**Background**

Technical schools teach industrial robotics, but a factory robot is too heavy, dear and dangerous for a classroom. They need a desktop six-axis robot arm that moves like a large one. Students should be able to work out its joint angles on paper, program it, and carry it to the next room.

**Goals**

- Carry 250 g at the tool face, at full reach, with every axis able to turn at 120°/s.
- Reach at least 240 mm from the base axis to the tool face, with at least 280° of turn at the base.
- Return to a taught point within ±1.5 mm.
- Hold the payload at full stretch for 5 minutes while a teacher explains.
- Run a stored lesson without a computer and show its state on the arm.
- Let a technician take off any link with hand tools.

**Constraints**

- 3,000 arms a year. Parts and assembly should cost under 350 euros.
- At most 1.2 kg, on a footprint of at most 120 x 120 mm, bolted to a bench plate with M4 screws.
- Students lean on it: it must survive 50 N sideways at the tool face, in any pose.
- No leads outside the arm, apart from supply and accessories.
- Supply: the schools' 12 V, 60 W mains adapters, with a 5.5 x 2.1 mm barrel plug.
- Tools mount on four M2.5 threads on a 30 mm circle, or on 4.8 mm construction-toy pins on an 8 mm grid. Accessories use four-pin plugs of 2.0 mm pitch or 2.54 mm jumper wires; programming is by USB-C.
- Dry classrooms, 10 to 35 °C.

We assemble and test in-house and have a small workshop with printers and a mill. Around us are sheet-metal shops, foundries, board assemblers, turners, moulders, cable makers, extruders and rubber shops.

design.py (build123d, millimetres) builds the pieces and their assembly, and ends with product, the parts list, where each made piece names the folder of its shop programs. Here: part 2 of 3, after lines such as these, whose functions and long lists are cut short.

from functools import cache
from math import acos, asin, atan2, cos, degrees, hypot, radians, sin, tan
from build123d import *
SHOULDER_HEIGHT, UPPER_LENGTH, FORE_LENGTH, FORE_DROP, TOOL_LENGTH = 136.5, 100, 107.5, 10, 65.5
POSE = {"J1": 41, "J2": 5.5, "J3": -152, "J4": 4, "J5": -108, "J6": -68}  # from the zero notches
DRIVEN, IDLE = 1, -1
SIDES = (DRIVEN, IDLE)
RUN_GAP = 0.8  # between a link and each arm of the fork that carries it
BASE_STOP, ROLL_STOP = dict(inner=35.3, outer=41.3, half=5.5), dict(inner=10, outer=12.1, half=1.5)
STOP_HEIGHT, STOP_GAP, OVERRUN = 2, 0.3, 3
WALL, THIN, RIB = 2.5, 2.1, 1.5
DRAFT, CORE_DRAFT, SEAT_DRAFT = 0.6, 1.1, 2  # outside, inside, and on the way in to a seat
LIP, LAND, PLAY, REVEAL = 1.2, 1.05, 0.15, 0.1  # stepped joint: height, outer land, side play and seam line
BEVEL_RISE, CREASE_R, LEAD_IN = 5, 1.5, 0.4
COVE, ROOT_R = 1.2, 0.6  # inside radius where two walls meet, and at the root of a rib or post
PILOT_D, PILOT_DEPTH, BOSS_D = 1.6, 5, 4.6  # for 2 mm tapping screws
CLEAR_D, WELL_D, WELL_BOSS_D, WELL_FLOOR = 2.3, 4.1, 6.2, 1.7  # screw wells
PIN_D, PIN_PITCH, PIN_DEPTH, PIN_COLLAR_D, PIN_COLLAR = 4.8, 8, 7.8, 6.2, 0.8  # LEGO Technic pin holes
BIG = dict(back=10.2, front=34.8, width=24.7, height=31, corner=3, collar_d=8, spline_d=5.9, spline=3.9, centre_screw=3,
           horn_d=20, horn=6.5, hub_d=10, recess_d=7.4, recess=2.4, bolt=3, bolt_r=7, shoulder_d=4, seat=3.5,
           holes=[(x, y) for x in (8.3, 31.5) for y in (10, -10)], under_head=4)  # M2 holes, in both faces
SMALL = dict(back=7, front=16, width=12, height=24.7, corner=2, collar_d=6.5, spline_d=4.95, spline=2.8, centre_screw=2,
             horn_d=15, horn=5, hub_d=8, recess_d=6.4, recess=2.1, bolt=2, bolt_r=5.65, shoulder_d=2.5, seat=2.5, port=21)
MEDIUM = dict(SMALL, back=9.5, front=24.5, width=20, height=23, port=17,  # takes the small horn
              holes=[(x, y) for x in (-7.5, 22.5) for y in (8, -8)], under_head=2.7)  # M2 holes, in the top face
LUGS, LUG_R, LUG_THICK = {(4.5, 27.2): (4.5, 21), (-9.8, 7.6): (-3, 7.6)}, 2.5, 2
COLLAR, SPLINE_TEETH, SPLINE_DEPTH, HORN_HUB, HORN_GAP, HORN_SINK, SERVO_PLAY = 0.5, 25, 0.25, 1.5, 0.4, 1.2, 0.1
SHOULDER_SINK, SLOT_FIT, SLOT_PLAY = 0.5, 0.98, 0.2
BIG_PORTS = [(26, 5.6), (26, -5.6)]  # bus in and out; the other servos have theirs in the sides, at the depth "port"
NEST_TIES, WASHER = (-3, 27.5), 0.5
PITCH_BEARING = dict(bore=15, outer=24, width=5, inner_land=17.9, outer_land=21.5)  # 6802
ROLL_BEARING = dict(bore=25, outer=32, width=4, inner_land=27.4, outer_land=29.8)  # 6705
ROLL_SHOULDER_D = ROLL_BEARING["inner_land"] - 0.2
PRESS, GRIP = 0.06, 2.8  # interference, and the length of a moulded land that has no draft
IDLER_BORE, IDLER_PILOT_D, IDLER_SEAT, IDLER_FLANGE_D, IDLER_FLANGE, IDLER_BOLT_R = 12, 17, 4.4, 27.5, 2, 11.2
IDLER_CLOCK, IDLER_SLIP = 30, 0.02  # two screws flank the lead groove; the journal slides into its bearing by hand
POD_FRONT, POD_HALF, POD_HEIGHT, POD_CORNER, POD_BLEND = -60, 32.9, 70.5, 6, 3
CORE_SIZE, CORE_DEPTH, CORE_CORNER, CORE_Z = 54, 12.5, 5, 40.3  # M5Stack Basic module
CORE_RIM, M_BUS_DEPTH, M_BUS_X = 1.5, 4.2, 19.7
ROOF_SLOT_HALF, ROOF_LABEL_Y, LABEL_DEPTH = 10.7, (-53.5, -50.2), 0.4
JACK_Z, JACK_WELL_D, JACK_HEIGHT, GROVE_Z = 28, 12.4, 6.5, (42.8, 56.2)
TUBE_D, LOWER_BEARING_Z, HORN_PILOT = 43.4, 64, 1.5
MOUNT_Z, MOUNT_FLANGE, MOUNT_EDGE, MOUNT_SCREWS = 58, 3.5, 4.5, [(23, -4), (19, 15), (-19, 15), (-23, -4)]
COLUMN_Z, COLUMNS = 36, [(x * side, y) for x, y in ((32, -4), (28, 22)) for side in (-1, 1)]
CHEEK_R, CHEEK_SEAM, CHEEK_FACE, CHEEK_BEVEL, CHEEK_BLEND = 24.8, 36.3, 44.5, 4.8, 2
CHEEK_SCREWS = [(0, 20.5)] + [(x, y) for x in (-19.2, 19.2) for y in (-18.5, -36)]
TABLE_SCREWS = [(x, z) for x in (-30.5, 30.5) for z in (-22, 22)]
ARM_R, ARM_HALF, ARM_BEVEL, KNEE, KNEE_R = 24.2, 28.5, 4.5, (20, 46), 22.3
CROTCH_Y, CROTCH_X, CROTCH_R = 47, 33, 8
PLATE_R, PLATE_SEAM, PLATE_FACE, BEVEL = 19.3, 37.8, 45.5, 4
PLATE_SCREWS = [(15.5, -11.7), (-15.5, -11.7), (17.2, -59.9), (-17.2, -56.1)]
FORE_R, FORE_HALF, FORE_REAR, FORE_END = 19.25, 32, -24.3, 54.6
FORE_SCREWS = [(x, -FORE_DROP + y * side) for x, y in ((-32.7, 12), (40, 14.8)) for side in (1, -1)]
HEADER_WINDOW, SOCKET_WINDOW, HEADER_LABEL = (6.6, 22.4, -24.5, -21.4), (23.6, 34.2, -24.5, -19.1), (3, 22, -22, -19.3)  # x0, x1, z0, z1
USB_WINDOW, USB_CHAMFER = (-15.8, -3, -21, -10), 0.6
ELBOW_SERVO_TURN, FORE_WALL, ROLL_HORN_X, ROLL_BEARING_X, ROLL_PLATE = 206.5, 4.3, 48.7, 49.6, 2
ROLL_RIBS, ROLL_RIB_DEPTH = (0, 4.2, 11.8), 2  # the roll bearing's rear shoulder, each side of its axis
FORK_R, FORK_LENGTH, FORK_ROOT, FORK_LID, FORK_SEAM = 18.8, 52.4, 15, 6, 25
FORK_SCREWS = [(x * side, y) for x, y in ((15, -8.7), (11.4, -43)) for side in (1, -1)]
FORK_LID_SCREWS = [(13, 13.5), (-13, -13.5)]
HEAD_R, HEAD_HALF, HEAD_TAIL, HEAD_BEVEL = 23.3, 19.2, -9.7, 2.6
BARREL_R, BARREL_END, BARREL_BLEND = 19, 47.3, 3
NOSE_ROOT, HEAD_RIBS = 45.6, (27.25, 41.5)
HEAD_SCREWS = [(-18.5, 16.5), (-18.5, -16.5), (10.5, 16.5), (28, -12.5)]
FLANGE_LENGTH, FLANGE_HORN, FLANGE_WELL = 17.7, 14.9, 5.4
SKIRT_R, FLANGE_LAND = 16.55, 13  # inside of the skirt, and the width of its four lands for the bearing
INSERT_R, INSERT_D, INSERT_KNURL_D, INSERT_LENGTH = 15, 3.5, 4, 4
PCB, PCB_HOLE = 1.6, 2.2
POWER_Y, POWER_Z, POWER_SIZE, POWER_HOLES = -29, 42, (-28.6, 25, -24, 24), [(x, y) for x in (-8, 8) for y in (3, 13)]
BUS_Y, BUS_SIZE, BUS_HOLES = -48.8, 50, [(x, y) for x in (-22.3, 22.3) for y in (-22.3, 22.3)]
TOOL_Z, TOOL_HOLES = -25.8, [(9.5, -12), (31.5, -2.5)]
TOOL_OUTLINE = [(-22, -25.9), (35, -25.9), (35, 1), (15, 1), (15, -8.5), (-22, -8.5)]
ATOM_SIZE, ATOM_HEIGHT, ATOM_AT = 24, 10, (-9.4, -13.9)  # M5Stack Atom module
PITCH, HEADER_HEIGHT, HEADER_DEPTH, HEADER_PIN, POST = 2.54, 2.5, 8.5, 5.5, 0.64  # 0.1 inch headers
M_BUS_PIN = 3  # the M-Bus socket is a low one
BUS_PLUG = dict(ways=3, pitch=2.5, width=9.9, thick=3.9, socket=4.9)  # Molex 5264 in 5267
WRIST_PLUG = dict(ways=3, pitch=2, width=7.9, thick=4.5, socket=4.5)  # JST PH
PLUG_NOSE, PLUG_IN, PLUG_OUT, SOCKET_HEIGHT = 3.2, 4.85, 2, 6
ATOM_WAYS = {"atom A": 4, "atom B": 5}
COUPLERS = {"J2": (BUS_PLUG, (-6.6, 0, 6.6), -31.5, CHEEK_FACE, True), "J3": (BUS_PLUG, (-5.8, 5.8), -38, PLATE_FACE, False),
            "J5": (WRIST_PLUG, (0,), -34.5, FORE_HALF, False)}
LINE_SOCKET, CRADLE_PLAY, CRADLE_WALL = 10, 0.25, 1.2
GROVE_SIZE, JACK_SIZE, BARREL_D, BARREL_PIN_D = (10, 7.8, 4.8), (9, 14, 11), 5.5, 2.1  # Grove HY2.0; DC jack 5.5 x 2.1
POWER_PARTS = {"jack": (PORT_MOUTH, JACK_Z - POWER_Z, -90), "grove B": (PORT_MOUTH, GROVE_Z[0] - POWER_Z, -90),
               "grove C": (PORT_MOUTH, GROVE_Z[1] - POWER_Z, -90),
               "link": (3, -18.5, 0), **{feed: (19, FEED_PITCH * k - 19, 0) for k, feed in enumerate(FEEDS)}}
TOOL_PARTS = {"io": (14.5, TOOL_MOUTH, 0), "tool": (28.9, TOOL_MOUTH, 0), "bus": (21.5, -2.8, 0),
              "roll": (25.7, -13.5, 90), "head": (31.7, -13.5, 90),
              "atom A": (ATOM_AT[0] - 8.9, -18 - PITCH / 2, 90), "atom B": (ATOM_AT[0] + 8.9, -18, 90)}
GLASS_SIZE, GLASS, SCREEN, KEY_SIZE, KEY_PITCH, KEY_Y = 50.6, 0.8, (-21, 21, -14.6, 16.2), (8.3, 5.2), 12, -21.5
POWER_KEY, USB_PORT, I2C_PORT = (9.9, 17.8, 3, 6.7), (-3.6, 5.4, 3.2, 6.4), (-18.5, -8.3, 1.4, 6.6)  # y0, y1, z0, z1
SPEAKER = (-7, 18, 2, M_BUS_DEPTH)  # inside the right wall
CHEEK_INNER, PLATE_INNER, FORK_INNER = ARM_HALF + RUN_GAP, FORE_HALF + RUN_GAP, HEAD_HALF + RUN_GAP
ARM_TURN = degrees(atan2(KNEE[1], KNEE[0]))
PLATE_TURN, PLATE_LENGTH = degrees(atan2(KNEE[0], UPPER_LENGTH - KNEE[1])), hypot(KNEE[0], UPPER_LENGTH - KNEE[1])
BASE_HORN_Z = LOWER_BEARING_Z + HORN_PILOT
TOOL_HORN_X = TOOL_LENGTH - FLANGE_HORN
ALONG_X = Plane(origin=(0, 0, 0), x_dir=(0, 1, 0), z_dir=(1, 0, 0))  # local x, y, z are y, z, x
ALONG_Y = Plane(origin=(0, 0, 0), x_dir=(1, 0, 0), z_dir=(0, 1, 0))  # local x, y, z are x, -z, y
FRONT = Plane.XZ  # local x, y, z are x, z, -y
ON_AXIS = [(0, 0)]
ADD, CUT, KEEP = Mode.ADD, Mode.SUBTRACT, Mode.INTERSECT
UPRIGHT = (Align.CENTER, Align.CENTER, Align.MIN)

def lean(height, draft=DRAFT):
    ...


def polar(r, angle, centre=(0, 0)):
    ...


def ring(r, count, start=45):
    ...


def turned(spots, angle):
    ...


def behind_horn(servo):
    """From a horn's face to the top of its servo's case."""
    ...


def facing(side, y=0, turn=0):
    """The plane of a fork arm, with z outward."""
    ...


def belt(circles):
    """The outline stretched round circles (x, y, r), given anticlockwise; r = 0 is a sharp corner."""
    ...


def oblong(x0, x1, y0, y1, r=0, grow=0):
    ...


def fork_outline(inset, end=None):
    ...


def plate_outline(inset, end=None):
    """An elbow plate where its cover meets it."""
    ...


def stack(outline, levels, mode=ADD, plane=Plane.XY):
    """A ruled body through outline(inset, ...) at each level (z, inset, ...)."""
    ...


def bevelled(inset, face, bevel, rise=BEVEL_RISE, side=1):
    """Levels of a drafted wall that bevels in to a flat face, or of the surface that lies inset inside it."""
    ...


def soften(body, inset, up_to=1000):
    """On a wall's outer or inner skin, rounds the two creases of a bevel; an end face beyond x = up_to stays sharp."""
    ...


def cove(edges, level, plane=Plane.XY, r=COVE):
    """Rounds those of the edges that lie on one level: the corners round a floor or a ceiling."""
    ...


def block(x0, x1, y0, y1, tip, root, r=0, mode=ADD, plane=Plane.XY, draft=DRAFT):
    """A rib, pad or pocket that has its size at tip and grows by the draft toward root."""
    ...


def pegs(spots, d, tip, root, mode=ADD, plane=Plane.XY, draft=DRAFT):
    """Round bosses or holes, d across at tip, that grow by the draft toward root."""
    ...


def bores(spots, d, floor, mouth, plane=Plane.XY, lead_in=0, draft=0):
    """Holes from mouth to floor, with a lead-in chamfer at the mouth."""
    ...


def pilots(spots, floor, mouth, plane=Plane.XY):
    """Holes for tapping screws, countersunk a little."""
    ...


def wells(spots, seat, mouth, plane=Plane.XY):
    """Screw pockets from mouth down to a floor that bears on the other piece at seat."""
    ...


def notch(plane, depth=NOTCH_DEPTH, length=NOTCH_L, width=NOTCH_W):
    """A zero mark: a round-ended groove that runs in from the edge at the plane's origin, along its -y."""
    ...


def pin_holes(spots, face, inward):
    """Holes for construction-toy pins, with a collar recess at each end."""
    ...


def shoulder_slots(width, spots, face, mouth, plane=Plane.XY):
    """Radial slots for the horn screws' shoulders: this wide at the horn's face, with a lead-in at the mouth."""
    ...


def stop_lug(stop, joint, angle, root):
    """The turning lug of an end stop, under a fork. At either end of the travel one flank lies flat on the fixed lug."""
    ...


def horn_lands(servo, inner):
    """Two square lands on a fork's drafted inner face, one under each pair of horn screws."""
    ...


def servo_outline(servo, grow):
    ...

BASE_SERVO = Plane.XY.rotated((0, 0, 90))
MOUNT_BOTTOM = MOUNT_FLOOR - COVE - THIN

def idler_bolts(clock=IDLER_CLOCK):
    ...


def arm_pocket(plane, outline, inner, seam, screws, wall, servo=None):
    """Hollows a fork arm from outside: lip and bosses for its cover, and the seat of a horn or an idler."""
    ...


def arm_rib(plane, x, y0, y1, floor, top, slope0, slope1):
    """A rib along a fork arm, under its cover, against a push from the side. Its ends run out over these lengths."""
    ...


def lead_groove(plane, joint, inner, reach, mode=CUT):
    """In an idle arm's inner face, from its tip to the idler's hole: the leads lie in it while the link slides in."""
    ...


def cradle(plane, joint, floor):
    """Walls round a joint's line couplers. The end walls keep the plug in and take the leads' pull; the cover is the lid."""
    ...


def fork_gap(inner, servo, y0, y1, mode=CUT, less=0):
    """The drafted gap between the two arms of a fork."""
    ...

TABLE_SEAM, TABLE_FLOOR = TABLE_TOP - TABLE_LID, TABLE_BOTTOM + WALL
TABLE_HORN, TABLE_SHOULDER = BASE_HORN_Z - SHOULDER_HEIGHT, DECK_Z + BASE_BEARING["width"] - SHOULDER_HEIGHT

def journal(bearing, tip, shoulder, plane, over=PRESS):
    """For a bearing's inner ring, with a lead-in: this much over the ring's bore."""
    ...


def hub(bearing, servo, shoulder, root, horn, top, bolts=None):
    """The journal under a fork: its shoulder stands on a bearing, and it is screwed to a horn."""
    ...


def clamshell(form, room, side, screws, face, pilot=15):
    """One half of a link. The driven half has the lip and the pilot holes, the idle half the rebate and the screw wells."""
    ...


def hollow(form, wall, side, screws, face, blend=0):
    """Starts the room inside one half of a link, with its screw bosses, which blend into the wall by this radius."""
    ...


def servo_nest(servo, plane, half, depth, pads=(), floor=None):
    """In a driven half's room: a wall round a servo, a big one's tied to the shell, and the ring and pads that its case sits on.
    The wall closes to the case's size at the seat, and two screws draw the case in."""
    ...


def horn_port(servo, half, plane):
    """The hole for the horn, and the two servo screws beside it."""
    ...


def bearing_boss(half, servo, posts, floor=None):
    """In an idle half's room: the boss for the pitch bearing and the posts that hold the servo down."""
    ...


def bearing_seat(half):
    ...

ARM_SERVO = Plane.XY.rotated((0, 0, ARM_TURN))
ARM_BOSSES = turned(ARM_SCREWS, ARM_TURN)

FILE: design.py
# Ribs in the elbow plates, across and far end; on the idle side they keep clear of the lead and the screw wells
PLATE_RIBS = {DRIVEN: [(-12.3, -71), (-6.4, -74), (4.9, -74), (10.8, -71)], IDLE: [(-12.7, -71), (11.2, -62)]}
KNEE_HOLE = (32, 38.5, -6, 6)  # for the leads and their plugs, in the servo's axes
# The floor between the plates ends at the rear in a facet that runs out at each plate, so that the parting leans 3 degrees
FACET = Plane(Pos(-3.4, CROTCH_Y + lean(PLATE_INNER)) * Rot(0, 0, 45))
FACET_DEPTHS = [(0, 0.8), (ARM_HALF - BEVEL_RISE, 0.5), (PLATE_INNER, 0.1)]


def crotch_outline(inset):
    """What is left open between the elbow plates."""
    r, centre = CROTCH_R - inset, (CROTCH_X, CROTCH_Y - CROTCH_R)
    end = polar(r, -15, centre)
    with BuildSketch() as sketch:
        with BuildLine():
            ThreePointArc(polar(r, 90, centre), polar(r, 40, centre), end)
            Polyline(end, (150, end[1] + inset), (150, 200), (-150, 200), (-150, centre[1] + r), polar(r, 90, centre))
        make_face()
    return sketch.face()


def crotch(inset, side):
    """The gap between the elbow plates. On the outer skin it breaks the floor's rear edge; on the inner one it flares into the plate."""
    with BuildPart() as gap:
        stack(crotch_outline, [(0, inset), (side * PLATE_INNER, inset + lean(PLATE_INNER) * (1 if inset else -1))])
        if inset == WALL:
            extrude(Pos(0, 0, side * PLATE_INNER) * oblong(-160, 160, 0, 210), WALL, dir=(0, 0, side))
            cove(gap.edges().filter_by_position(Axis.Y, 1, CROTCH_Y), side * PLATE_INNER)
        else:
            stack(lambda depth: oblong(-6, 6, -depth - inset, 3), [(side * z, depth) for z, depth in FACET_DEPTHS], plane=FACET)
    return gap.part


@cache
def arm_form(inset, side):
    top = PLATE_SEAM if inset == 0 else PLATE_INNER
    with BuildPart() as form:
        stack(lambda i, _: belt([(0, 0, ARM_R - i), (*KNEE, KNEE_R - 0.15 - i)]), bevelled(inset, ARM_HALF, ARM_BEVEL, side=side))
        soften(form, inset)
        stack(lambda i: belt([(0, UPPER_LENGTH, PLATE_R - i), (*KNEE, KNEE_R - i)]), [(0, inset), (side * top, inset + lean(top))])
        if inset == WALL:
            cove(form.edges(), side * top)
        add(crotch(inset, side), mode=CUT)
    return form.part


def make_upper_arm(side):
    with BuildPart() as room:
        hollow(arm_form, WALL, side, ARM_BOSSES, PLATE_INNER)
        x, y = ARM_BOSSES[-1]  # the knee's tall boss stands clear of the walls, and is tied to two of them
        for tie in ((x - RIB / 2, x + RIB / 2, y, CROTCH_Y), (x, KNEE[0] + KNEE_R, y - RIB / 2, y + RIB / 2)):
            block(*tie, side * 2 * LIP, side * PLATE_INNER, mode=CUT)
        if side == DRIVEN:
            servo_nest(BIG, ARM_SERVO, ARM_HALF, 9)
            block(BIG["front"] - 5, BIG["front"] - 5 + RIB, -13, 13, CHEEK_INNER - behind_horn(BIG), PLATE_INNER, mode=CUT, plane=ARM_SERVO)
        else:
            bearing_boss(ARM_HALF, BIG, turned([(-7, 9.5), (-7, -9.5), (19, 0)], ARM_TURN))
    with BuildPart() as arm:
        clamshell(arm_form, room.part, side, ARM_BOSSES, PLATE_INNER + WALL)
        plate = facing(side, UPPER_LENGTH, PLATE_TURN)
        arm_pocket(plate, plate_outline, PLATE_INNER, PLATE_SEAM, PLATE_SCREWS, WALL, BIG if side == DRIVEN else None)
        rib_levels = PLATE_INNER + WALL - 0.5, PLATE_FACE - THIN - 1.4
        for x, end in PLATE_RIBS[side]:
            arm_rib(plate, x, end, -15, *rib_levels, 7, 22)
        if side == DRIVEN:
            horn_port(BIG, ARM_HALF, ARM_SERVO)
        else:
            bearing_seat(ARM_HALF)
            block(*KNEE_HOLE, -PLATE_INNER, -PLATE_INNER - WALL, 2, CUT, ARM_SERVO)
            lead_groove(plate, "J3", PLATE_INNER, PLATE_R)
            cradle(plate, "J3", PLATE_INNER + WALL)
            arm_rib(plate, -RIB / 2, -69, COUPLERS["J3"][2] - PLUG_OUT - CRADLE_WALL, *rib_levels, 7, 0)  # goes on as the cradle's middle
    return arm.part


def make_upper_arm_driven():
    return make_upper_arm(DRIVEN)


def make_upper_arm_idle():
    return make_upper_arm(IDLE)


# ---- Forearm
FORE_SERVO = Plane.XY.rotated((0, 0, ELBOW_SERVO_TURN))
ROLL_AXIS, ROLL_SERVO_X = [(-FORE_DROP, 0)], ROLL_HORN_X - behind_horn(MEDIUM)
ROLL_SCREWS = [(y - FORE_DROP, z) for z, y in MEDIUM["holes"][2:]]


def fore_outline(inset, end):
    """A round-tailed box with a bulge round the elbow."""
    r = FORE_R - inset
    with BuildSketch() as sketch:
        add(belt([(FORE_REAR, -FORE_DROP, r), (FORE_END - end, -FORE_DROP - r, 0), (FORE_END - end, r - FORE_DROP, 0)]))
        Circle(r)
        fillet([corner for corner in sketch.vertices() if abs(corner.X) < r and abs(corner.Y + FORE_DROP - r) < 0.01], CREASE_R + inset)
    return sketch.face()


@cache
def fore_form(inset, side):
    with BuildPart() as form:
        stack(fore_outline, bevelled(inset, FORE_HALF, BEVEL, side=side))
        soften(form, inset, FORE_END - 1)
    return form.part


def roll_screw_holes(mode=CUT):
    """Through the end wall for the driver, and through the plate that the J4 servo is screwed to."""
    pegs(ROLL_SCREWS, WELL_D + 0.4, ROLL_SERVO_X + ROLL_PLATE, FORE_END + 1, mode, ALONG_X)
    pegs(ROLL_SCREWS, CLEAR_D, ROLL_SERVO_X - 0.2, ROLL_SERVO_X + ROLL_PLATE, mode, ALONG_X, 0)


def make_forearm(side):
    front, rear, half, nest_top = ROLL_SERVO_X, ROLL_SERVO_X - MEDIUM["height"], MEDIUM["width"] / 2, 11
    lengthwise, ribs_x = Plane.XY.shift_origin((0, -FORE_DROP, 0)), ROLL_BEARING_X - ROLL_RIB_DEPTH
    with BuildPart() as room:
        hollow(fore_form, WALL, side, FORE_SCREWS, FORE_HALF)
        block(FORE_END - FORE_WALL, FORE_END, -40, 20, -LIP, side * FORE_HALF, mode=CUT)
        spans = [(y - RIB / 2, y + RIB / 2) for y in ROLL_RIBS] + [(ROLL_BEARING["outer_land"] / 2 - 0.3, FORE_R)]
        for y0, y1 in spans + [(-y1, -y0) for y0, y1 in spans[1:]]:  # ribs all round behind the roll bearing
            block(ribs_x, FORE_END, y0, y1, -LIP, side * FORE_HALF, mode=CUT, plane=lengthwise)
        if side == DRIVEN:
            servo_nest(BIG, FORE_SERVO, FORE_HALF, 9, [(BIG["front"] - 5, 0)])
            with BuildPart() as nest:  # for the J4 servo, which lies along the arm
                block(rear - RIB, front - 8, -half - RIB, half + RIB, nest_top, FORE_HALF, plane=lengthwise)
                block(front - 9, front + 1, -7, 7, nest_top, FORE_HALF, plane=lengthwise)
                block(front, front + ROLL_PLATE, -half - 0.8, half + 0.8, nest_top, FORE_HALF, plane=lengthwise)
                block(front - 13, front - 13 + RIB, -FORE_R, FORE_R, nest_top + 1.5, FORE_HALF, plane=lengthwise)  # tie to the walls
                block(rear - SERVO_PLAY, front - 2, -half, half, MEDIUM["front"], nest_top, mode=CUT, plane=lengthwise)
                block(front - 4, front, -half - 2, half + 2, MEDIUM["front"], nest_top, mode=CUT, plane=lengthwise)
                block(rear + 0.1, front - 8 - RIB, 0.2 - half, half - 0.2, FORE_HALF, MEDIUM["front"], mode=CUT, plane=lengthwise)
                block(front - 8, front - 0.1, RIB - 7, 7 - RIB, FORE_HALF, MEDIUM["front"], mode=CUT, plane=lengthwise)
            add(nest.part, mode=CUT)
            lug = ROLL_STOP["half"]  # J4's stop lug is the tip of a rib from the servo's plate to the end wall
            block(front + STOP_GAP, FORE_END, -lug, lug, ROLL_STOP["inner"] - STOP_GAP, FORE_HALF, mode=CUT, plane=lengthwise)
        else:
            bearing_boss(FORE_HALF, BIG, turned([(8.3, -10), (-7, -9.5), (31.5, 0)], ELBOW_SERVO_TURN))
            block(front - 4, front - 4 + RIB, -30, 3 - FORE_DROP, -MEDIUM["back"], -FORE_HALF, mode=CUT)  # holds the J4 servo in its nest
            pegs(TOOL_HOLES, BOSS_D, TOOL_Z, -FORE_HALF, CUT)
            pegs([(-17, -14)], 3.4, TOOL_Z, -FORE_HALF, CUT)
    with BuildPart() as fore:
        clamshell(fore_form, room.part, side, FORE_SCREWS, FORE_HALF)
        bores(ROLL_AXIS, ROLL_BEARING["outer"] - PRESS, ROLL_BEARING_X, ROLL_BEARING_X + ROLL_BEARING["width"], ALONG_X)
        bores(ROLL_AXIS, ROLL_BEARING["outer_land"], ROLL_HORN_X - HORN_SINK - STOP_GAP, FORE_END, ALONG_X)
        if side == DRIVEN:
            horn_port(BIG, FORE_HALF, FORE_SERVO)
            roll_screw_holes()
            notch(Plane((FORE_END - 0.3, -FORE_DROP, FORE_HALF), (0, -1, 0), (0, 0, 1)))
        else:
            bearing_seat(FORE_HALF)
            pilots(TOOL_HOLES, TOOL_Z - PILOT_DEPTH, TOOL_Z)
            outer = FORE_DROP + FORE_R
            for window in (HEADER_WINDOW, SOCKET_WINDOW, USB_WINDOW):
                block(*window, outer - WALL - 0.6, outer, mode=CUT, plane=FRONT, draft=1)
            block(*USB_WINDOW, outer - 0.15 - USB_CHAMFER, outer, mode=CUT, plane=FRONT, draft=45)
            block(*HEADER_LABEL, outer - 0.2 - LABEL_DEPTH, outer, mode=CUT, plane=FRONT, draft=5)
    return fore.part


def make_forearm_driven():
    return make_forearm(DRIVEN)


def make_forearm_idle():
    return make_forearm(IDLE)


# ======================================================================== Wrist fork (its arms point along +y)
FORK_TOP = FORK_ROOT - FORK_LENGTH
FORK_LID_SEAM, FORK_FLOOR = FORK_TOP - FORK_LID, THIN - FORK_LENGTH
FORK_HORN, FORK_SHOULDER = ROLL_HORN_X - FORE_LENGTH, ROLL_BEARING_X + ROLL_BEARING["width"] - FORE_LENGTH
# The slot in the hub and the window into the idle arm pass a JST PH plug, 7.8 x 4.5; the slot takes one horn screw's place
FORK_CABLE, FORK_WINDOW = (-4.2, 4.2, 4.6, 9.7), (-4.2, 4.2, FORK_FLOOR + 0.9, FORK_FLOOR + 6.1)
FORK_BOLTS = ring(SMALL["bolt_r"], 4, 90)[1:]
FORK_RIB_X, FORK_RIB_TOP, FORK_RIB_END, FORK_WEB_TOP = 4.6, FORE_HALF - THIN - 1.4, -14.5, FORK_TOP - THIN - 0.3
FORK_LID_NOTCH = FORK_RIB_X + WALL + 0.4  # the webs pass through the lid's side walls


def fork_half(y, inset=0):
    return FORK_R + lean(y) - inset

def make_wrist_fork():
    rim = FORK_LID_SEAM + LIP
    with BuildPart() as webs:  # from the hub to both arms, with a way between them for the lead
        pegs(ON_AXIS, ROLL_BEARING["bore"], FORK_WEB_TOP, FORK_FLOOR, plane=ALONG_Y, draft=CORE_DRAFT)
        x = FORK_RIB_X + WALL
        block(-x, x, -FORK_INNER - 0.5, FORK_INNER + 0.5, FORK_WEB_TOP, FORK_FLOOR, plane=ALONG_Y)
        fillet([edge for edge in webs.edges(Select.NEW) if edge.bounding_box().size.Y > 1], COVE)
        block(-FORK_RIB_X, FORK_RIB_X, -FORK_SEAM, FORK_SEAM, FORK_FLOOR, FORK_WEB_TOP, mode=CUT, plane=ALONG_Y)
    with BuildPart() as chamber:
        x = fork_half(rim, THIN + 0.1)
        block(-x, x, -FORK_SEAM, FORK_SEAM, FORK_FLOOR, rim, plane=ALONG_Y)
        fork_gap(FORK_INNER, SMALL, FORK_FLOOR, rim, KEEP)
        pegs(FORK_LID_SCREWS, BOSS_D, rim, FORK_FLOOR, CUT, ALONG_Y)
        add(webs.part, mode=CUT)
        cove(chamber.edges(), FORK_FLOOR, ALONG_Y, 0.8)
    with BuildPart() as fork:
        extrude(fork_outline(0), FORK_SEAM, both=True)
        fork_gap(FORK_INNER, SMALL, FORK_LID_SEAM, FORK_R + 1)
        horn_lands(SMALL, FORK_INNER)
        x, z = fork_half(rim, LAND + PLAY), FORK_INNER - 2
        block(-x, x, -z, z, rim, FORK_LID_SEAM, plane=ALONG_Y)
        add(chamber.part, mode=CUT)
        add(webs.part)
        hub(ROLL_BEARING, SMALL, FORK_SHOULDER, -FORK_LENGTH, FORK_HORN, FORK_WEB_TOP, FORK_BOLTS)
        block(*FORK_CABLE, FORK_HORN - HORN_SINK, FORK_HORN + SMALL["seat"] + COVE, 0.6, CUT, ALONG_Y)
        stop_lug(ROLL_STOP, "J4", 90, FORK_HORN - HORN_SINK)  # beside the slot, so that the lead trails behind it either way
        pilots(FORK_LID_SCREWS, FORK_FLOOR + 0.5, rim, ALONG_Y)
        arm_pocket(facing(DRIVEN), fork_outline, FORK_INNER, FORK_SEAM, FORK_SCREWS, THIN, SMALL)
        arm_pocket(facing(IDLE), fork_outline, FORK_INNER, FORK_SEAM, FORK_SCREWS, THIN)
        block(*FORK_WINDOW, FORK_INNER - 1, FORK_SEAM, 0.6, CUT, facing(IDLE))
        lead_groove(facing(IDLE), "J5", FORK_INNER, FORK_R)
        cradle(facing(IDLE), "J5", FORK_INNER + THIN)
        for side in SIDES:  # the webs go on as ribs along each arm
            for x in (FORK_RIB_X, -FORK_RIB_X - RIB):
                block(x, x + RIB, FORK_FLOOR - 0.5, FORK_FLOOR + 2, FORK_SEAM, FORK_INNER + 1, plane=facing(side))
                arm_rib(facing(side), x, FORK_FLOOR + 1.2, FORK_RIB_END, FORK_INNER + 1, FORK_RIB_TOP, 0, 7)
    return fork.part


def make_wrist_fork_lid():
    rim, z = FORK_LID_SEAM + LIP, FORK_INNER - 0.5
    with BuildPart() as room:
        x = fork_half(FORK_TOP, THIN)
        block(-x, x, THIN - z, z - THIN, FORK_TOP - THIN, FORK_LID_SEAM, plane=ALONG_Y)
        pegs(FORK_LID_SCREWS, WELL_BOSS_D, rim, FORK_TOP, CUT, ALONG_Y)
        x = fork_half(rim, LAND)
        block(-x, x, LAND - z, z - LAND, rim, FORK_LID_SEAM, plane=ALONG_Y)
        block(-FORK_LID_NOTCH, FORK_LID_NOTCH, -FORK_SEAM, FORK_SEAM, FORK_TOP - THIN, FORK_LID_SEAM, plane=ALONG_Y)
    with BuildPart() as lid:
        x = fork_half(FORK_TOP)
        block(-x, x, -z, z, FORK_TOP, FORK_LID_SEAM + REVEAL, plane=ALONG_Y)
        add(room.part, mode=CUT)
        wells(FORK_LID_SCREWS, rim, FORK_TOP, ALONG_Y)
    return lid.part


# ======================================================================== Head and flange
HEAD_SERVO, TOOL_SERVO_X = Plane.XY.rotated((0, 0, 180)), TOOL_HORN_X - behind_horn(SMALL)
LUG_SCREWS = [(TOOL_SERVO_X - behind, along) for along, behind in LUGS]
NOSE = Plane((TOOL_LENGTH - FLANGE_LENGTH, 0, 0), (0, 1, 0), (-1, 0, 0))  # on the shoulder of the flange's bearing, z toward the head
NOSE_TIP = -ROLL_BEARING["width"] - LEAD_IN


def half_barrel(r, end, side, corner=0):
    """Half a cylinder along x, its end face leaning back by the draft."""
    with BuildPart() as barrel:
        pegs(ON_AXIS, 2 * r, 0, end + 1, plane=ALONG_X, draft=0)
        stack(lambda x: oblong(-1, x, -r - 1, r + 1), [(0, end), (side * (r + 1), end - lean(r + 1))], KEEP)
        if corner:
            fillet([edge for edge in barrel.edges() if edge.center().X > end - 1 and abs(edge.center().Z) > 1], corner)
    return barrel.part


@cache
def head_form(inset, side):
    with BuildPart() as form:
        stack(lambda i, _: belt([(0, 0, HEAD_R - i), (HEAD_TAIL, 0, HEAD_R - i)]), bevelled(inset, HEAD_HALF, HEAD_BEVEL, HEAD_BEVEL, side))
        soften(form, inset)
        add(half_barrel(BARREL_R - inset, BARREL_END - inset * 0.95, side, COVE if inset == THIN else 0))
        if not inset:
            fillet([edge for edge in form.edges(Select.NEW) if abs(edge.center().Z) > 0.5], BARREL_BLEND)
    return form.part


def nose_bore(mode=CUT):
    pegs(ON_AXIS, ROLL_BEARING["bore"] - 2 * THIN, NOSE.origin.X - TOOL_SERVO_X + 0.5, NOSE_TIP - 1, mode, NOSE)


def barrel_ribs(side):
    """For the J6 servo, which lies along the barrel and is screwed down on the driven half's pair. They blend into its wall."""
    bed = SMALL["width"] / 2 if side == DRIVEN else -SMALL["width"] / 2 - SERVO_PLAY
    r, taper = BARREL_R - THIN + 0.02, lean(BARREL_R - THIN)
    with BuildPart() as ribs:
        pegs(ON_AXIS, 4 * r, HEAD_R, BARREL_END, plane=ALONG_X, draft=0)
        bores(ON_AXIS, 2 * r, HEAD_R, BARREL_END, ALONG_X)
        for x in HEAD_RIBS:
            block(x + taper, x + RIB - taper, -BARREL_R, BARREL_R, -side * BARREL_R, side * BARREL_R)
            fillet(ribs.edges(Select.NEW), ROOT_R)
        split(bisect_by=Plane.XY.offset(side * 0.5), keep=Keep.TOP if side == DRIVEN else Keep.BOTTOM)
        block(0, BARREL_END, -SMALL["back"] - SERVO_PLAY, SMALL["front"] + SERVO_PLAY, bed, 0, mode=CUT)
    return ribs.part


def make_head(side):
    half = SMALL["width"] / 2
    with BuildPart() as room:
        hollow(head_form, THIN, side, HEAD_SCREWS, HEAD_HALF, ROOT_R)
        add(barrel_ribs(side), mode=CUT)
        if side == DRIVEN:
            servo_nest(MEDIUM, HEAD_SERVO, HEAD_HALF, 9, [(MEDIUM["front"] - 2, 0)], HEAD_HALF - THIN)
            pegs(LUG_SCREWS, BOSS_D, half, HEAD_HALF, CUT)
        else:
            bearing_boss(HEAD_HALF, MEDIUM, [(-12.6, 0)], THIN - HEAD_HALF)
    with BuildPart() as head:
        clamshell(head_form, room.part, side, HEAD_SCREWS, HEAD_HALF, pilot=11)
        if side == DRIVEN:
            with BuildPart():  # a whole ring for the flange's bearing; the idle half closes round its root
                pegs(ON_AXIS, ROLL_SHOULDER_D, NOSE_ROOT - 1, NOSE.origin.X, plane=ALONG_X, draft=0)
                block(0, NOSE_ROOT - lean(BARREL_R), -BARREL_R, BARREL_R, BARREL_R, -BARREL_R, mode=CUT)
                journal(ROLL_BEARING, NOSE_TIP, 0, NOSE)
            nose_bore()
            pilots(LUG_SCREWS, half + PILOT_DEPTH + 2, half)
            horn_port(MEDIUM, HEAD_HALF, HEAD_SERVO)
            notch(Plane((BARREL_END - 0.2, 0, BARREL_R), (0, -1, 0), (0, 0, 1)), length=4.5)
        else:
            bores(ON_AXIS, ROLL_SHOULDER_D, TOOL_SERVO_X - 0.5, BARREL_END + 1, ALONG_X)
            bearing_seat(HEAD_HALF)
    return head.part


def make_head_driven():
    return make_head(DRIVEN)


def make_head_idle():
    return make_head(IDLE)


FLANGE_PINS = [(i * PIN_PITCH, j * PIN_PITCH) for i in (-1, 0, 1) for j in (-1, 0, 1)]
FLANGE_INSERTS, FLANGE_SCREWS = ring(INSERT_R, 4, 0), ring(SMALL["bolt_r"], 4)
FLANGE_NOTCH = Plane(Rot(0, 0, 135) * Location(Plane((BARREL_R, 0, -FLANGE_LENGTH), (0, -1, 0), (1, 0, 0))))


def flange_lands():
    """Four pads down the inside of the skirt, which are bored for the bearing's outer ring."""
    with BuildPart() as lands:
        for turn in (0, 90):
            block(-BARREL_R, BARREL_R, -FLANGE_LAND / 2, FLANGE_LAND / 2, -FLANGE_LENGTH, 0, plane=Plane.XY.rotated((0, 0, turn)))
        bores(ON_AXIS, ROLL_BEARING["outer_land"] + 0.3, 0, -FLANGE_LENGTH, draft=DRAFT)
    return lands.part


def make_tool_flange():
    reach = PIN_PITCH + PIN_COLLAR_D / 2 + 1
    with BuildPart() as room:
        pegs(ON_AXIS, 2 * SKIRT_R, -WALL, -FLANGE_LENGTH)
        add(flange_lands(), mode=CUT)
        pegs(ON_AXIS, ROLL_BEARING["outer"] + IDLER_SLIP, ROLL_BEARING["width"] - FLANGE_LENGTH, -FLANGE_LENGTH, draft=0)
        block(-reach, reach, -reach, reach, -PIN_DEPTH, 0, reach - PIN_PITCH, CUT)
        pegs(FLANGE_INSERTS, INSERT_KNURL_D + 2 * RIB, -PIN_DEPTH, 0, CUT)
        pegs(FLANGE_SCREWS, BOSS_D, -FLANGE_HORN, -PIN_DEPTH, CUT)
    with BuildPart() as flange:
        pegs(ON_AXIS, 2 * (BARREL_R - lean(FLANGE_LENGTH)) + 0.2, 0, -FLANGE_LENGTH)
        fillet(flange.edges().sort_by(Axis.Z)[-1], 0.8)
        add(room.part, mode=CUT)
        pin_holes(FLANGE_PINS, 0, -1)
        bores(FLANGE_SCREWS, WELL_D + 0.1, -FLANGE_WELL, 0, draft=DRAFT)
        shoulder_slots(SMALL["shoulder_d"], FLANGE_SCREWS, -FLANGE_HORN, -FLANGE_WELL)
        pegs(ON_AXIS, ROLL_BEARING["outer"] - PRESS - 2 * LEAD_IN, 2 * LEAD_IN - FLANGE_LENGTH, -FLANGE_LENGTH, CUT, draft=45)  # lead-in
        bores(FLANGE_INSERTS, INSERT_D - PRESS, -INSERT_LENGTH, GRIP - INSERT_LENGTH)
        bores(FLANGE_INSERTS, INSERT_D - PRESS, GRIP - INSERT_LENGTH, 0, lead_in=0.25, draft=DRAFT)
        bores(FLANGE_INSERTS, INSERT_D - 0.8, -INSERT_LENGTH - 1.8, -INSERT_LENGTH, draft=SEAT_DRAFT)
        bores([polar(INSERT_R + 0.3, -108)], 2, -0.3, 0, draft=10)  # dimple in the face
        notch(FLANGE_NOTCH, length=3.2)
    return flange.part


# ======================================================================== Turned pieces
def spline(d):
    """The corners of a 25-tooth servo spline."""
    return [polar(d / 2 - SPLINE_DEPTH * (k % 2), 180 * k / SPLINE_TEETH) for k in range(2 * SPLINE_TEETH)]


def turning(profile):
    """Revolves a profile of (r, z) about z."""
    with BuildSketch(Plane.XZ) as sketch:
        Polygon(*profile, align=None)
    revolve(sketch.sketch, Axis.Z)


EDGE = 0.3


def horn_rim(servo, flange_d=None):
    """The (r, z) of a horn's outside, from its face to the back of its disc."""
    r, back = servo["horn_d"] / 2, HORN_HUB - servo["horn"]
    flange = [(r, -HORN_PILOT), (flange_d / 2, -HORN_PILOT), (flange_d / 2, back)] if flange_d else [(r, back)]
    return [(r - EDGE, 0), (r, -EDGE), *flange]


def make_horn(servo, flange_d=None):
    hub_r = servo["hub_d"] / 2
    with BuildPart() as horn:
        turning([(0, 0), *horn_rim(servo, flange_d), (hub_r, HORN_HUB - servo["horn"]), (hub_r, -servo["horn"]), (0, -servo["horn"])])
        bores(ON_AXIS, servo["recess_d"], -servo["recess"], 0)
        with BuildSketch():
            Polygon(*spline(servo["spline_d"]), align=None)
        extrude(amount=-servo["horn"], mode=CUT)
        with PolarLocations(servo["bolt_r"], 4, 45):
            CounterBoreHole(servo["bolt"] / 2, servo["shoulder_d"] / 2, SHOULDER_SINK)
    return horn.part


def make_base_horn():
    """Its flange closes under the lower J1 bearing, so that both bearings are shut between shoulders."""
    return make_horn(BIG, ROLL_SHOULDER_D)


def make_big_horn():
    return make_horn(BIG)


def make_small_horn():
    return make_horn(SMALL)


IDLER_SHOULDER = IDLER_SEAT + RUN_GAP
IDLER_LENGTH, IDLER_JOURNAL_D = IDLER_SHOULDER + PITCH_BEARING["width"], PITCH_BEARING["bore"] - IDLER_SLIP


def make_idler():
    """A hollow pivot: screwed to a fork arm, it carries the bearing's inner ring and lets the lead through."""
    bore, journal, pilot, flange = IDLER_BORE / 2, IDLER_JOURNAL_D / 2, IDLER_PILOT_D / 2, IDLER_FLANGE_D / 2
    with BuildPart() as idler:
        turning([(bore + LEAD_IN, IDLER_FLANGE), (flange, IDLER_FLANGE), (flange, 0), (pilot, 0), (pilot, EDGE - IDLER_SHOULDER),
                 (pilot - EDGE, -IDLER_SHOULDER),
                 (journal, -IDLER_SHOULDER), (journal, LEAD_IN - IDLER_LENGTH), (journal - LEAD_IN, -IDLER_LENGTH),
                 (bore + LEAD_IN, -IDLER_LENGTH),
                 (bore, LEAD_IN - IDLER_LENGTH), (bore, IDLER_FLANGE - LEAD_IN)])
        with Locations(*idler_bolts(0)):
            Hole(CLEAR_D / 2)
    return idler.part


# ======================================================================== Circuit boards
def make_board(corners, r, holes, slots=()):
    with BuildPart() as board:
        with BuildSketch() as outline:
            Polygon(*corners, align=None)
            fillet(outline.vertices(), r)
            with Locations(*holes):
                Circle(PCB_HOLE / 2, mode=CUT)
            for x, y, turn in slots:
                with Locations((x, y)):
                    SlotOverall(3, 1, turn, mode=CUT)
        extrude(amount=PCB)
    return board.part


def rectangle(x0, x1, y0, y1):
    return [(x0, y0), (x1, y0), (x1, y1), (x0, y1)]


POWER_BOARD = (rectangle(*POWER_SIZE), 2, POWER_HOLES)
BUS_BOARD = (rectangle(*[-BUS_SIZE / 2, BUS_SIZE / 2] * 2), 3, BUS_HOLES)
TOOL_BOARD = (TOOL_OUTLINE, 1, TOOL_HOLES)
JACK_LEGS = [(13.7, 0, 90), (7.7, 0, 90), (10.7, -4.7, 0)]  # slots, from the jack's mouth


def make_power_board():
    x, y, _ = POWER_PARTS["jack"]
    return make_board(*POWER_BOARD, [(x + behind, y + aside, turn) for behind, aside, turn in JACK_LEGS])


def make_bus_board():
    return make_board(*BUS_BOARD)


def make_tool_board():
    return make_board(*TOOL_BOARD)


# ======================================================================== Bought units
def slab(x0, x1, y0, y1, z0, z1, r=0, mode=ADD, plane=Plane.XY):
    extrude(plane.offset(z0) * oblong(x0, x1, y0, y1, r), z1 - z0, dir=plane.z_dir, mode=mode)


def row(ways, pitch, y=0):
    return [((k - (ways - 1) / 2) * pitch, y) for k in range(ways)]


def plug_nose(plug, z0, z1, mode=ADD, plane=Plane.XY):
    """The keyed section of a crimp plug, and of the socket that grips its ends."""
    half = (plug["ways"] - 1) * plug["pitch"] / 2 + 1.3 + (PRESS / 3 if mode == ADD else 0)
    slab(-half, half, -PLUG_NOSE / 2, PLUG_NOSE / 2, z0, z1, mode=mode, plane=plane)
    slab(-0.6, 0.6, 0, PLUG_NOSE / 2 + 0.3, z0, z1, mode=mode, plane=plane)


def make_plug(plug):
    with BuildPart() as part:
        plug_nose(plug, -PLUG_IN, 0)
        Box(plug["width"], plug["thick"], PLUG_OUT, align=UPRIGHT)
    return part.part


def make_socket(plug, height=SOCKET_HEIGHT):
    with BuildPart() as socket:
        Box(plug["width"], plug["socket"], height, align=UPRIGHT)
        plug_nose(plug, height - PLUG_IN, height, CUT)
    return socket.part


def servo_ports(servo):
    """The mouths of a servo's two bus sockets."""
    if servo is BIG:
        return [Plane((x, y, -BIG["height"]), (0, 1, 0), (0, 0, -1)) for x, y in BIG_PORTS]
    return [Plane((1, side * servo["width"] / 2, -servo["port"]), (1, 0, 0), (0, side, 0)) for side in SIDES]


SERVO_JOURNAL, SERVO_THREAD = 3, 6.5


def make_servo_case(servo):
    with BuildPart() as case:
        extrude(servo_outline(servo, 0), -servo["height"])
        for z in (0.25, 0.6):  # the joints of gear cover and bottom cover
            with BuildSketch(Plane.XY.offset(-z * servo["height"])) as joint:
                add(servo_outline(servo, 0.5))
                add(servo_outline(servo, -0.2), mode=CUT)
            extrude(joint.sketch, 0.3, mode=CUT)
        bores(ON_AXIS, servo["collar_d"] + 0.1, -SERVO_JOURNAL - 0.1, 0)
        if servo is SMALL:
            for hole, root in LUGS.items():
                extrude(ALONG_Y.offset(servo["width"] / 2) * belt([(*hole, LUG_R), (*root, LUG_R)]), LUG_THICK, dir=(0, -1, 0))
            bores(LUGS, PCB_HOLE, servo["width"] / 2 - LUG_THICK, servo["width"] / 2, ALONG_Y)
        else:
            bores(servo["holes"], 2, -SERVO_THREAD, 0)
        if servo is BIG:
            bores(BIG["holes"], 2, SERVO_THREAD - BIG["height"], -BIG["height"])
        for port in servo_ports(servo):
            plug_nose(BUS_PLUG if servo is BIG else WRIST_PLUG, -PLUG_IN, 0, CUT, port)
    return case.part


def make_servo_output(servo):
    top = COLLAR + servo["spline"]
    with BuildPart() as output:
        pegs(ON_AXIS, servo["collar_d"], -SERVO_JOURNAL, COLLAR, draft=0)
        with BuildSketch(Plane.XY.offset(COLLAR)):
            Polygon(*spline(servo["spline_d"] - 0.02), align=None)
        extrude(amount=servo["spline"])
        bores(ON_AXIS, servo["centre_screw"], 0.7 - SERVO_JOURNAL, top)
    return output.part


def make_inner_ring(bearing):
    with BuildPart() as inner:
        turning(rectangle(bearing["bore"] / 2, bearing["inner_land"] / 2, 0, bearing["width"]))
    return inner.part


def make_outer_ring(bearing):
    """With its balls and shields."""
    shield, land, outer, width = bearing["inner_land"] / 2 + 0.05, bearing["outer_land"] / 2, bearing["outer"] / 2, bearing["width"]
    with BuildPart() as part:
        turning([(shield, 0.3), (land, 0.3), (land, 0), (outer, 0), (outer, width), (land, width), (land, width - 0.3),
                 (shield, width - 0.3)])
    return part.part


def make_screw(d, length, head_d, head, tapping=False):
    """Pan head with a cross recess."""
    tip_r, tip = (0.1 * d, 0.8 * d) if tapping else (0.38 * d, 0.12 * d)
    with BuildPart() as screw:
        turning([(0, -length), (tip_r, -length), (d / 2, tip - length), (d / 2, 0), (head_d / 2, 0), (head_d / 2, head / 2),
                 (0.42 * head_d, 0.8 * head), (0.31 * head_d, head), (0, head)])
        for turn in (0, 90):
            stack(lambda x: oblong(-x, x, -0.12 * d, 0.12 * d), [(0.35 * head, 0.1 * head_d), (head, 0.28 * head_d)], CUT,
                  Plane.XY.rotated((0, 0, turn)))
    return screw.part


def make_shoulder_screw(servo, grip, head_d, head):
    """For a horn: the shoulder passes through grip and seats in the counterbore, and the thread fills the disc."""
    with BuildPart() as screw:
        add(make_screw(servo["bolt"], grip + servo["horn"] - HORN_HUB, head_d, head))
        pegs(ON_AXIS, servo["shoulder_d"], -grip - SHOULDER_SINK, 0, draft=0)
    return screw.part


def make_button_screw():
    """ISO 7380 M3 x 6."""
    with BuildPart() as screw:
        turning([(0, -6), (1.15, -6), (1.5, -5.64), (1.5, 0), (2.85, 0), (2.85, 0.25), (2.6, 0.66), (1.95, 1.25), (1.2, 1.65), (0, 1.65)])
        with BuildSketch(Plane.XY.offset(1.65)):
            RegularPolygon(1, 6, major_radius=False)
        extrude(amount=-1.1, mode=CUT)
    return screw.part


def make_sleeve(bore, outer, z0, z1):
    with BuildPart() as sleeve:
        turning(rectangle(bore / 2, outer / 2, z0, z1))
    return sleeve.part


def pin_field(ways, rows):
    return [(x, y) for y, _ in row(rows, PITCH) for x, _ in row(ways, PITCH)]


def posts(spots, z0, z1, mode=ADD, size=POST, plane=Plane.XY):
    with BuildSketch(plane.offset(z0)) as sketch:
        with Locations(*spots):
            Rectangle(size, size)
    extrude(sketch.sketch, z1 - z0, mode=mode)


def make_pin_header(ways, rows, pin=HEADER_PIN):
    with BuildPart() as header:
        Box(ways * PITCH, rows * PITCH, HEADER_HEIGHT, align=UPRIGHT)
        posts(pin_field(ways, rows), HEADER_HEIGHT, HEADER_HEIGHT + pin)
    return header.part


def make_edge_header(ways):
    with BuildPart() as header:
        slab(-ways * PITCH / 2, ways * PITCH / 2, 0, HEADER_DEPTH, 0, HEADER_HEIGHT)
        posts(row(ways, PITCH, HEADER_HEIGHT / 2), -6, 0, CUT, 1.1, FRONT)
    return header.part


def grove_mouth(x0, x1, y0, y1, face, inward, plane):
    """The hollow and the four pins of a Grove socket."""
    slab(x0 + 0.7, x1 - 0.7, y0 + 0.7, y1 - 0.7, face + 5.5 * inward, face, mode=CUT, plane=plane)
    slab((x0 + x1) / 2 - 2.8, (x0 + x1) / 2 + 2.8, y1 - 1, y1, face + 3 * inward, face, mode=CUT, plane=plane)
    posts([((x0 + x1) / 2 + x, y0 + 2) for x, _ in row(4, 2)], face + 5.5 * inward, face + 1.2 * inward, size=0.5, plane=plane)


def make_grove_socket():
    width, depth, height = GROVE_SIZE
    with BuildPart() as socket:
        slab(-width / 2, width / 2, 0, depth, 0, height)
        grove_mouth(-width / 2, width / 2, 0, height, 0, -1, FRONT)
    return socket.part


def make_jack():
    width, depth, height = JACK_SIZE
    with BuildPart() as jack:
        slab(-width / 2, width / 2, 0, height, -3.5, 0, plane=FRONT)
        slab(-width / 2, width / 2, 0, JACK_HEIGHT, -depth, 0, plane=FRONT)
        pegs([(0, JACK_HEIGHT)], width - 1, -depth, 0, plane=FRONT, draft=0)
        bores([(0, JACK_HEIGHT)], BARREL_D, -9.5, 0, FRONT)
        pegs([(0, JACK_HEIGHT)], BARREL_PIN_D - 0.1, -9.5, -1, plane=FRONT, draft=0)
    return jack.part


ADAPTER_END, ADAPTER_LEAD_D = 33.4, 3.8


def make_adapter_plug():
    """From the jack's mouth outward: barrel, grip and ribbed strain relief."""
    ribs = [(r - 0.5 * cut, z + dz) for r, z in ((3.85, 21.5), (3.7, 24.7), (3.55, 27.9), (3.45, 31))
            for cut, dz in ((0, 0), (1, 0), (1, 1), (0, 1))]
    with BuildPart() as plug:
        turning([(BARREL_PIN_D / 2, -9.5), (BARREL_D / 2, -9.5), (BARREL_D / 2, 2.3), (5.4, 2.3), (5.4, 10.5), (5.1, 11), (5.4, 11.5),
                 (5.4, 14), (4.9, 15.8),
                 (4.3, 17.4), (3.9, 20), *ribs, (3.35, ADAPTER_END), (0, ADAPTER_END), (0, 0), (BARREL_PIN_D / 2, 0)])
    return plug.part


def keys():
    return [oblong(x - KEY_SIZE[0] / 2, x + KEY_SIZE[0] / 2, KEY_Y - KEY_SIZE[1] / 2, KEY_Y + KEY_SIZE[1] / 2, 1)
            for x, _ in row(3, KEY_PITCH)]


def make_controller():
    """M5Stack Basic core: its back at z = 0, its screen toward +z."""
    half, glass, inside = CORE_SIZE / 2, GLASS_SIZE / 2, CORE_SIZE / 2 - CORE_RIM
    with BuildPart() as core:
        slab(-half, half, -half, half, 0, CORE_DEPTH, CORE_CORNER)
        fillet(core.edges().group_by(Axis.Z)[-1], 1)
        slab(-glass, glass, -glass, glass, CORE_DEPTH - GLASS, CORE_DEPTH, CORE_CORNER - 1.6, CUT)
        slab(-inside, inside, -inside, inside, 0, M_BUS_DEPTH, CORE_CORNER - CORE_RIM, CUT)
        slab(*SPEAKER, inside - 2, inside, plane=ALONG_X)
        posts([(M_BUS_X + i, j) for j, i in pin_field(15, 2)], M_BUS_DEPTH, M_BUS_DEPTH + M_BUS_PIN, CUT)
        for port, depth, r in ((POWER_KEY, 2, 0.8), (USB_PORT, 7, 1.5), (I2C_PORT, 7, 0)):
            slab(*port, -half, depth - half, r, CUT, ALONG_X)
        bores([(2.8 * k, z) for k in range(-2, 7) for z in (4, 8)], 1.2, half - 1.5, half, ALONG_X)  # speaker
    return core.part


def make_controller_glass():
    glass = GLASS_SIZE / 2
    with BuildPart() as part:
        with BuildSketch(Plane.XY.offset(CORE_DEPTH - GLASS)):
            add(oblong(-glass, glass, -glass, glass, CORE_CORNER - 1.6))
            add([oblong(*SCREEN), *keys()], mode=CUT)
        extrude(amount=GLASS)
    return part.part


def make_controller_screen():
    with BuildPart() as screen:
        slab(*SCREEN, CORE_DEPTH - GLASS, CORE_DEPTH - 0.1)
    return screen.part


def make_controller_key():
    with BuildPart() as key:
        extrude(Pos(0, 0, CORE_DEPTH - GLASS) * keys()[1], GLASS + 0.7)
        fillet(key.edges().group_by(Axis.Z)[-1], 0.4)
    return key.part


def make_power_key():
    with BuildPart() as key:
        slab(*POWER_KEY, -CORE_SIZE / 2, 2 - CORE_SIZE / 2, 0.8, plane=ALONG_X)
    return key.part


def usb_mouth(x0, x1, y0, y1, face, inward, plane):
    """The hollow and the tongue of a USB-C socket."""
    slab(x0 + 0.3, x1 - 0.3, y0 + 0.3, y1 - 0.3, face + 6 * inward, face, 1.2, CUT, plane)
    slab(x0 + 1.2, x1 - 1.2, (y0 + y1) / 2 - 0.35, (y0 + y1) / 2 + 0.35, face + 6 * inward, face + 1.5 * inward, plane=plane)

def make_usb_socket():
    with BuildPart() as socket:
        slab(*USB_PORT, -CORE_SIZE / 2, 7 - CORE_SIZE / 2, 1.5, plane=ALONG_X)
        usb_mouth(*USB_PORT, -CORE_SIZE / 2, 1, ALONG_X)
    return socket.part


def make_i2c_socket():
    with BuildPart() as socket:
        slab(*I2C_PORT, -CORE_SIZE / 2, 7 - CORE_SIZE / 2, plane=ALONG_X)
        grove_mouth(*I2C_PORT, -CORE_SIZE / 2, 1, ALONG_X)
    return socket.part


ATOM_PORT = (-4.8, 4.8, 0.9, 5.5)


def make_atom():
    half = ATOM_SIZE / 2
    with BuildPart() as atom:
        slab(-half, half, -half, half, 0, ATOM_HEIGHT, 3)
        for header, ways in ATOM_WAYS.items():
            x, y, turn = TOOL_PARTS[header]
            posts([(x + i - ATOM_AT[0], y + j - ATOM_AT[1]) for i, j in turned(pin_field(ways, 1), turn)], 0, HEADER_PIN, CUT)
        slab(*ATOM_PORT, half - 7, half, mode=CUT, plane=FRONT)
        usb_mouth(-4.5, 4.5, 6.1, 9.3, half, -1, FRONT)
    return atom.part


def make_atom_socket():
    with BuildPart() as socket:
        slab(*ATOM_PORT, ATOM_SIZE / 2 - 7, ATOM_SIZE / 2, plane=FRONT)
        grove_mouth(*ATOM_PORT, ATOM_SIZE / 2, -1, FRONT)
    return socket.part


BASE = Location()
TABLE = Pos(0, 0, SHOULDER_HEIGHT) * Rot(0, 0, POSE["J1"] - 90) * Rot(90, 0, 0)
UPPER = TABLE * Rot(0, 0, POSE["J2"])
FORE = UPPER * Pos(0, UPPER_LENGTH) * Rot(0, 0, 180 + POSE["J3"])
WRIST = FORE * Pos(FORE_LENGTH, -FORE_DROP) * Rot(POSE["J4"], 0, 0)
FORK = WRIST * Rot(0, 0, -90)
HEAD = WRIST * Rot(0, 0, POSE["J5"])
FLANGE = HEAD * Pos(TOOL_LENGTH, 0) * Rot(POSE["J6"], 0, 0) * Rot(0, 90, 0) * Rot(0, 0, 45)
CHEEKS = [TABLE * facing(side).location for side in SIDES]
PLATES = [UPPER * facing(side, UPPER_LENGTH, PLATE_TURN).location for side in SIDES]
PRONGS = [FORK * facing(side).location for side in SIDES]
BODIES = ["base", "turntable", "upper arm", "forearm", "wrist fork", "head", "flange"]

# Each drive: servo, the horn's face seen from the case, the same seen from the horn, the case's body, the horn's body
DRIVES = {
    "J1": (BIG, BASE_SERVO.offset(BASE_HORN_Z).location, TABLE * ALONG_Y.offset(TABLE_HORN).location, "base", "turntable"),
    "J2": (BIG, UPPER * ARM_SERVO.offset(CHEEK_INNER).location, CHEEKS[0] * Pos(0, 0, CHEEK_INNER), "upper arm", "turntable"),
    "J3": (BIG, FORE * FORE_SERVO.offset(PLATE_INNER).location, PLATES[0] * Pos(0, 0, PLATE_INNER), "forearm", "upper arm"),
    "J4": (MEDIUM, FORE * Plane((ROLL_HORN_X, -FORE_DROP, 0), (0, 0, 1), (1, 0, 0)).location,
           FORK * ALONG_Y.offset(FORK_HORN).location * Rot(0, 0, 45), "forearm", "wrist fork"),
    "J5": (MEDIUM, HEAD * HEAD_SERVO.offset(FORK_INNER).location, PRONGS[0] * Pos(0, 0, FORK_INNER), "head", "wrist fork"),
    "J6": (SMALL, HEAD * ALONG_X.offset(TOOL_HORN_X).location, FLANGE * Pos(0, 0, -FLANGE_HORN), "head", "flange"),
}
SERVO = {"J1": "Big servo", "J2": "Shoulder servo", "J3": "Big servo", "J4": "Wrist servo", "J5": "Wrist servo", "J6": "Small servo"}
CASE = {joint: face * Pos(0, 0, -behind_horn(servo)) for joint, (servo, face, *_) in DRIVES.items()}
PORTS = {joint: [CASE[joint] * port.location for port in servo_ports(servo)] for joint, (servo, *_) in DRIVES.items()}
POWER = Plane((0, POWER_Y - PCB, POWER_Z), (-1, 0, 0), (0, 1, 0)).location
BUS = Pos(0, BUS_Y + PCB, CORE_Z) * FRONT.location
CORE = Pos(0, POD_FRONT + CORE_DEPTH, CORE_Z) * FRONT.location
TOOL = FORE * Pos(0, 0, TOOL_Z)
ATOM = TOOL * Pos(*ATOM_AT, PCB + HEADER_HEIGHT)
OVER = Rot(180, 0, 0)


def on(board, part):
    x, y, turn = part
    return board * Pos(x, y, PCB) * Rot(0, 0, turn)


def under(board, part):
    return on(board, part) * Pos(0, 0, -PCB) * OVER


MOUTH = Pos(0, 0, SOCKET_HEIGHT)
ADAPTER = on(POWER, POWER_PARTS["jack"]) * Pos(0, 0, JACK_HEIGHT) * FRONT.location

# Pieces that come in numbers: for each copy, where it belongs, its body and its place
SETS = {}


def fit(piece, where, body, frame, spots=ON_AXIS, z=0, over=False):
    SETS.setdefault(piece, []).extend((where, body, frame * Pos(x, y, z) * (OVER if over else Location())) for x, y in spots)


def places(piece):
    return [place for _, _, place in SETS[piece]]


def named(piece, *wheres):
    return [f"{piece}-{k}" for k, (where, _, _) in enumerate(SETS[piece], 1) if where in wheres]


def size(joint):
    """Of a joint's horn and its screws."""
    return "Big" if DRIVES[joint][0] is BIG else "Small"


def horn_piece(joint):
    return "Base horn" if joint == "J1" else f"{size(joint)} horn"


def lead_kind(joint):
    return "Bus" if DRIVES[joint][0] is BIG else "Wrist"


for joint, (servo, _, horn, case_body, horn_body) in DRIVES.items():
    fit(SERVO[joint], joint, case_body, CASE[joint])
    fit(f"{SERVO[joint]} output", joint, horn_body, horn, z=-behind_horn(servo))
    fit(horn_piece(joint), joint, horn_body, horn)
    fit(f"{size(joint)} horn washer", joint, horn_body, horn, z=-servo["recess"])
    fit(f"{size(joint)} centre screw", joint, horn_body, horn, z=WASHER - servo["recess"])
    if joint not in ("J4", "J6"):
        fit(f"{size(joint)} horn screw", joint, horn_body, horn, ring(servo["bolt_r"], 4), servo["seat"])
fit("Small horn screw", "J4", "wrist fork", FORK * ALONG_Y.location, FORK_BOLTS, FORK_HORN + SMALL["seat"])
fit("Flange screw", "J6", "flange", FLANGE, FLANGE_SCREWS, -FLANGE_WELL)
fit("Flange insert", "J6", "flange", FLANGE, FLANGE_INSERTS)
fit("Servo screw", "J1", "base", BASE_SERVO.location, BIG["holes"], MOUNT_BOTTOM, over=True)
for joint in ("J2", "J3"):
    fit("Servo screw", joint, DRIVES[joint][3], CASE[joint], BIG["holes"][:2], BIG["under_head"])
fit("Wrist servo screw", "J4", "forearm", CASE["J4"], MEDIUM["holes"][2:], ROLL_PLATE)
fit("Wrist servo screw", "J5", "head", CASE["J5"], MEDIUM["holes"][:2], MEDIUM["under_head"])
fit("Lug screw", "J6", "head", HEAD, LUG_SCREWS, SMALL["width"] / 2 - LUG_THICK, over=True)
for joint, place, outer_body, inner_body in (
        ("J4", FORE * Pos(0, -FORE_DROP) * ALONG_X.offset(ROLL_BEARING_X).location, "forearm", "wrist fork"),
        ("J6", FLANGE * Pos(0, 0, -FLANGE_LENGTH), "flange", "head")):
    fit("Roll bearing outer", joint, outer_body, place)
    fit("Roll bearing inner", joint, inner_body, place)

# The three pitch joints: cover, fork arms, their seam and inner face, cover screws, the link between them and its screws
FORKS = {
    "J2": ("Shoulder cover", CHEEKS, CHEEK_SEAM, CHEEK_INNER, CHEEK_SCREWS, UPPER, ARM_BOSSES),
    "J3": ("Elbow cover", PLATES, PLATE_SEAM, PLATE_INNER, PLATE_SCREWS, FORE, FORE_SCREWS),
    "J5": ("Wrist cover", PRONGS, FORK_SEAM, FORK_INNER, FORK_SCREWS, HEAD, HEAD_SCREWS),
}
for joint, (cover, arms, seam, inner, screws, link, bosses) in FORKS.items():
    link_body, fork_body = DRIVES[joint][3:]
    for side, arm in zip(SIDES, arms):
        fit(cover, (joint, side), fork_body, arm, z=seam)
        fit("Cover screw", (joint, side), fork_body, arm, screws, seam + LIP + WELL_FLOOR)
    fit("Idler", joint, fork_body, arms[1] * Rot(0, 0, IDLER_CLOCK), z=inner + IDLER_SEAT)
    fit("Idler screw", joint, fork_body, arms[1], idler_bolts(), inner + IDLER_SEAT + IDLER_FLANGE)
    fit("Pitch bearing inner", joint, fork_body, link, z=RUN_GAP - inner)
    fit("Pitch bearing outer", joint, link_body, link, z=RUN_GAP - inner)
    fit("Shell screw", joint, link_body, link, bosses, -LIP - WELL_FLOOR, over=True)
fit("Cover screw", "table lid", "turntable", TABLE * ALONG_Y.location, TABLE_SCREWS, TABLE_SEAM + LIP + WELL_FLOOR)
fit("Cover screw", "fork lid", "wrist fork", FORK * ALONG_Y.location, FORK_LID_SCREWS, FORK_LID_SEAM + LIP + WELL_FLOOR)
fit("Shell screw", "mount", "base", BASE, MOUNT_SCREWS, MOUNT_Z - MOUNT_FLANGE, over=True)
fit("Shell screw", "bottom", "base", BASE, COLUMNS, COLUMN_Z - 1 - WELL_FLOOR, over=True)
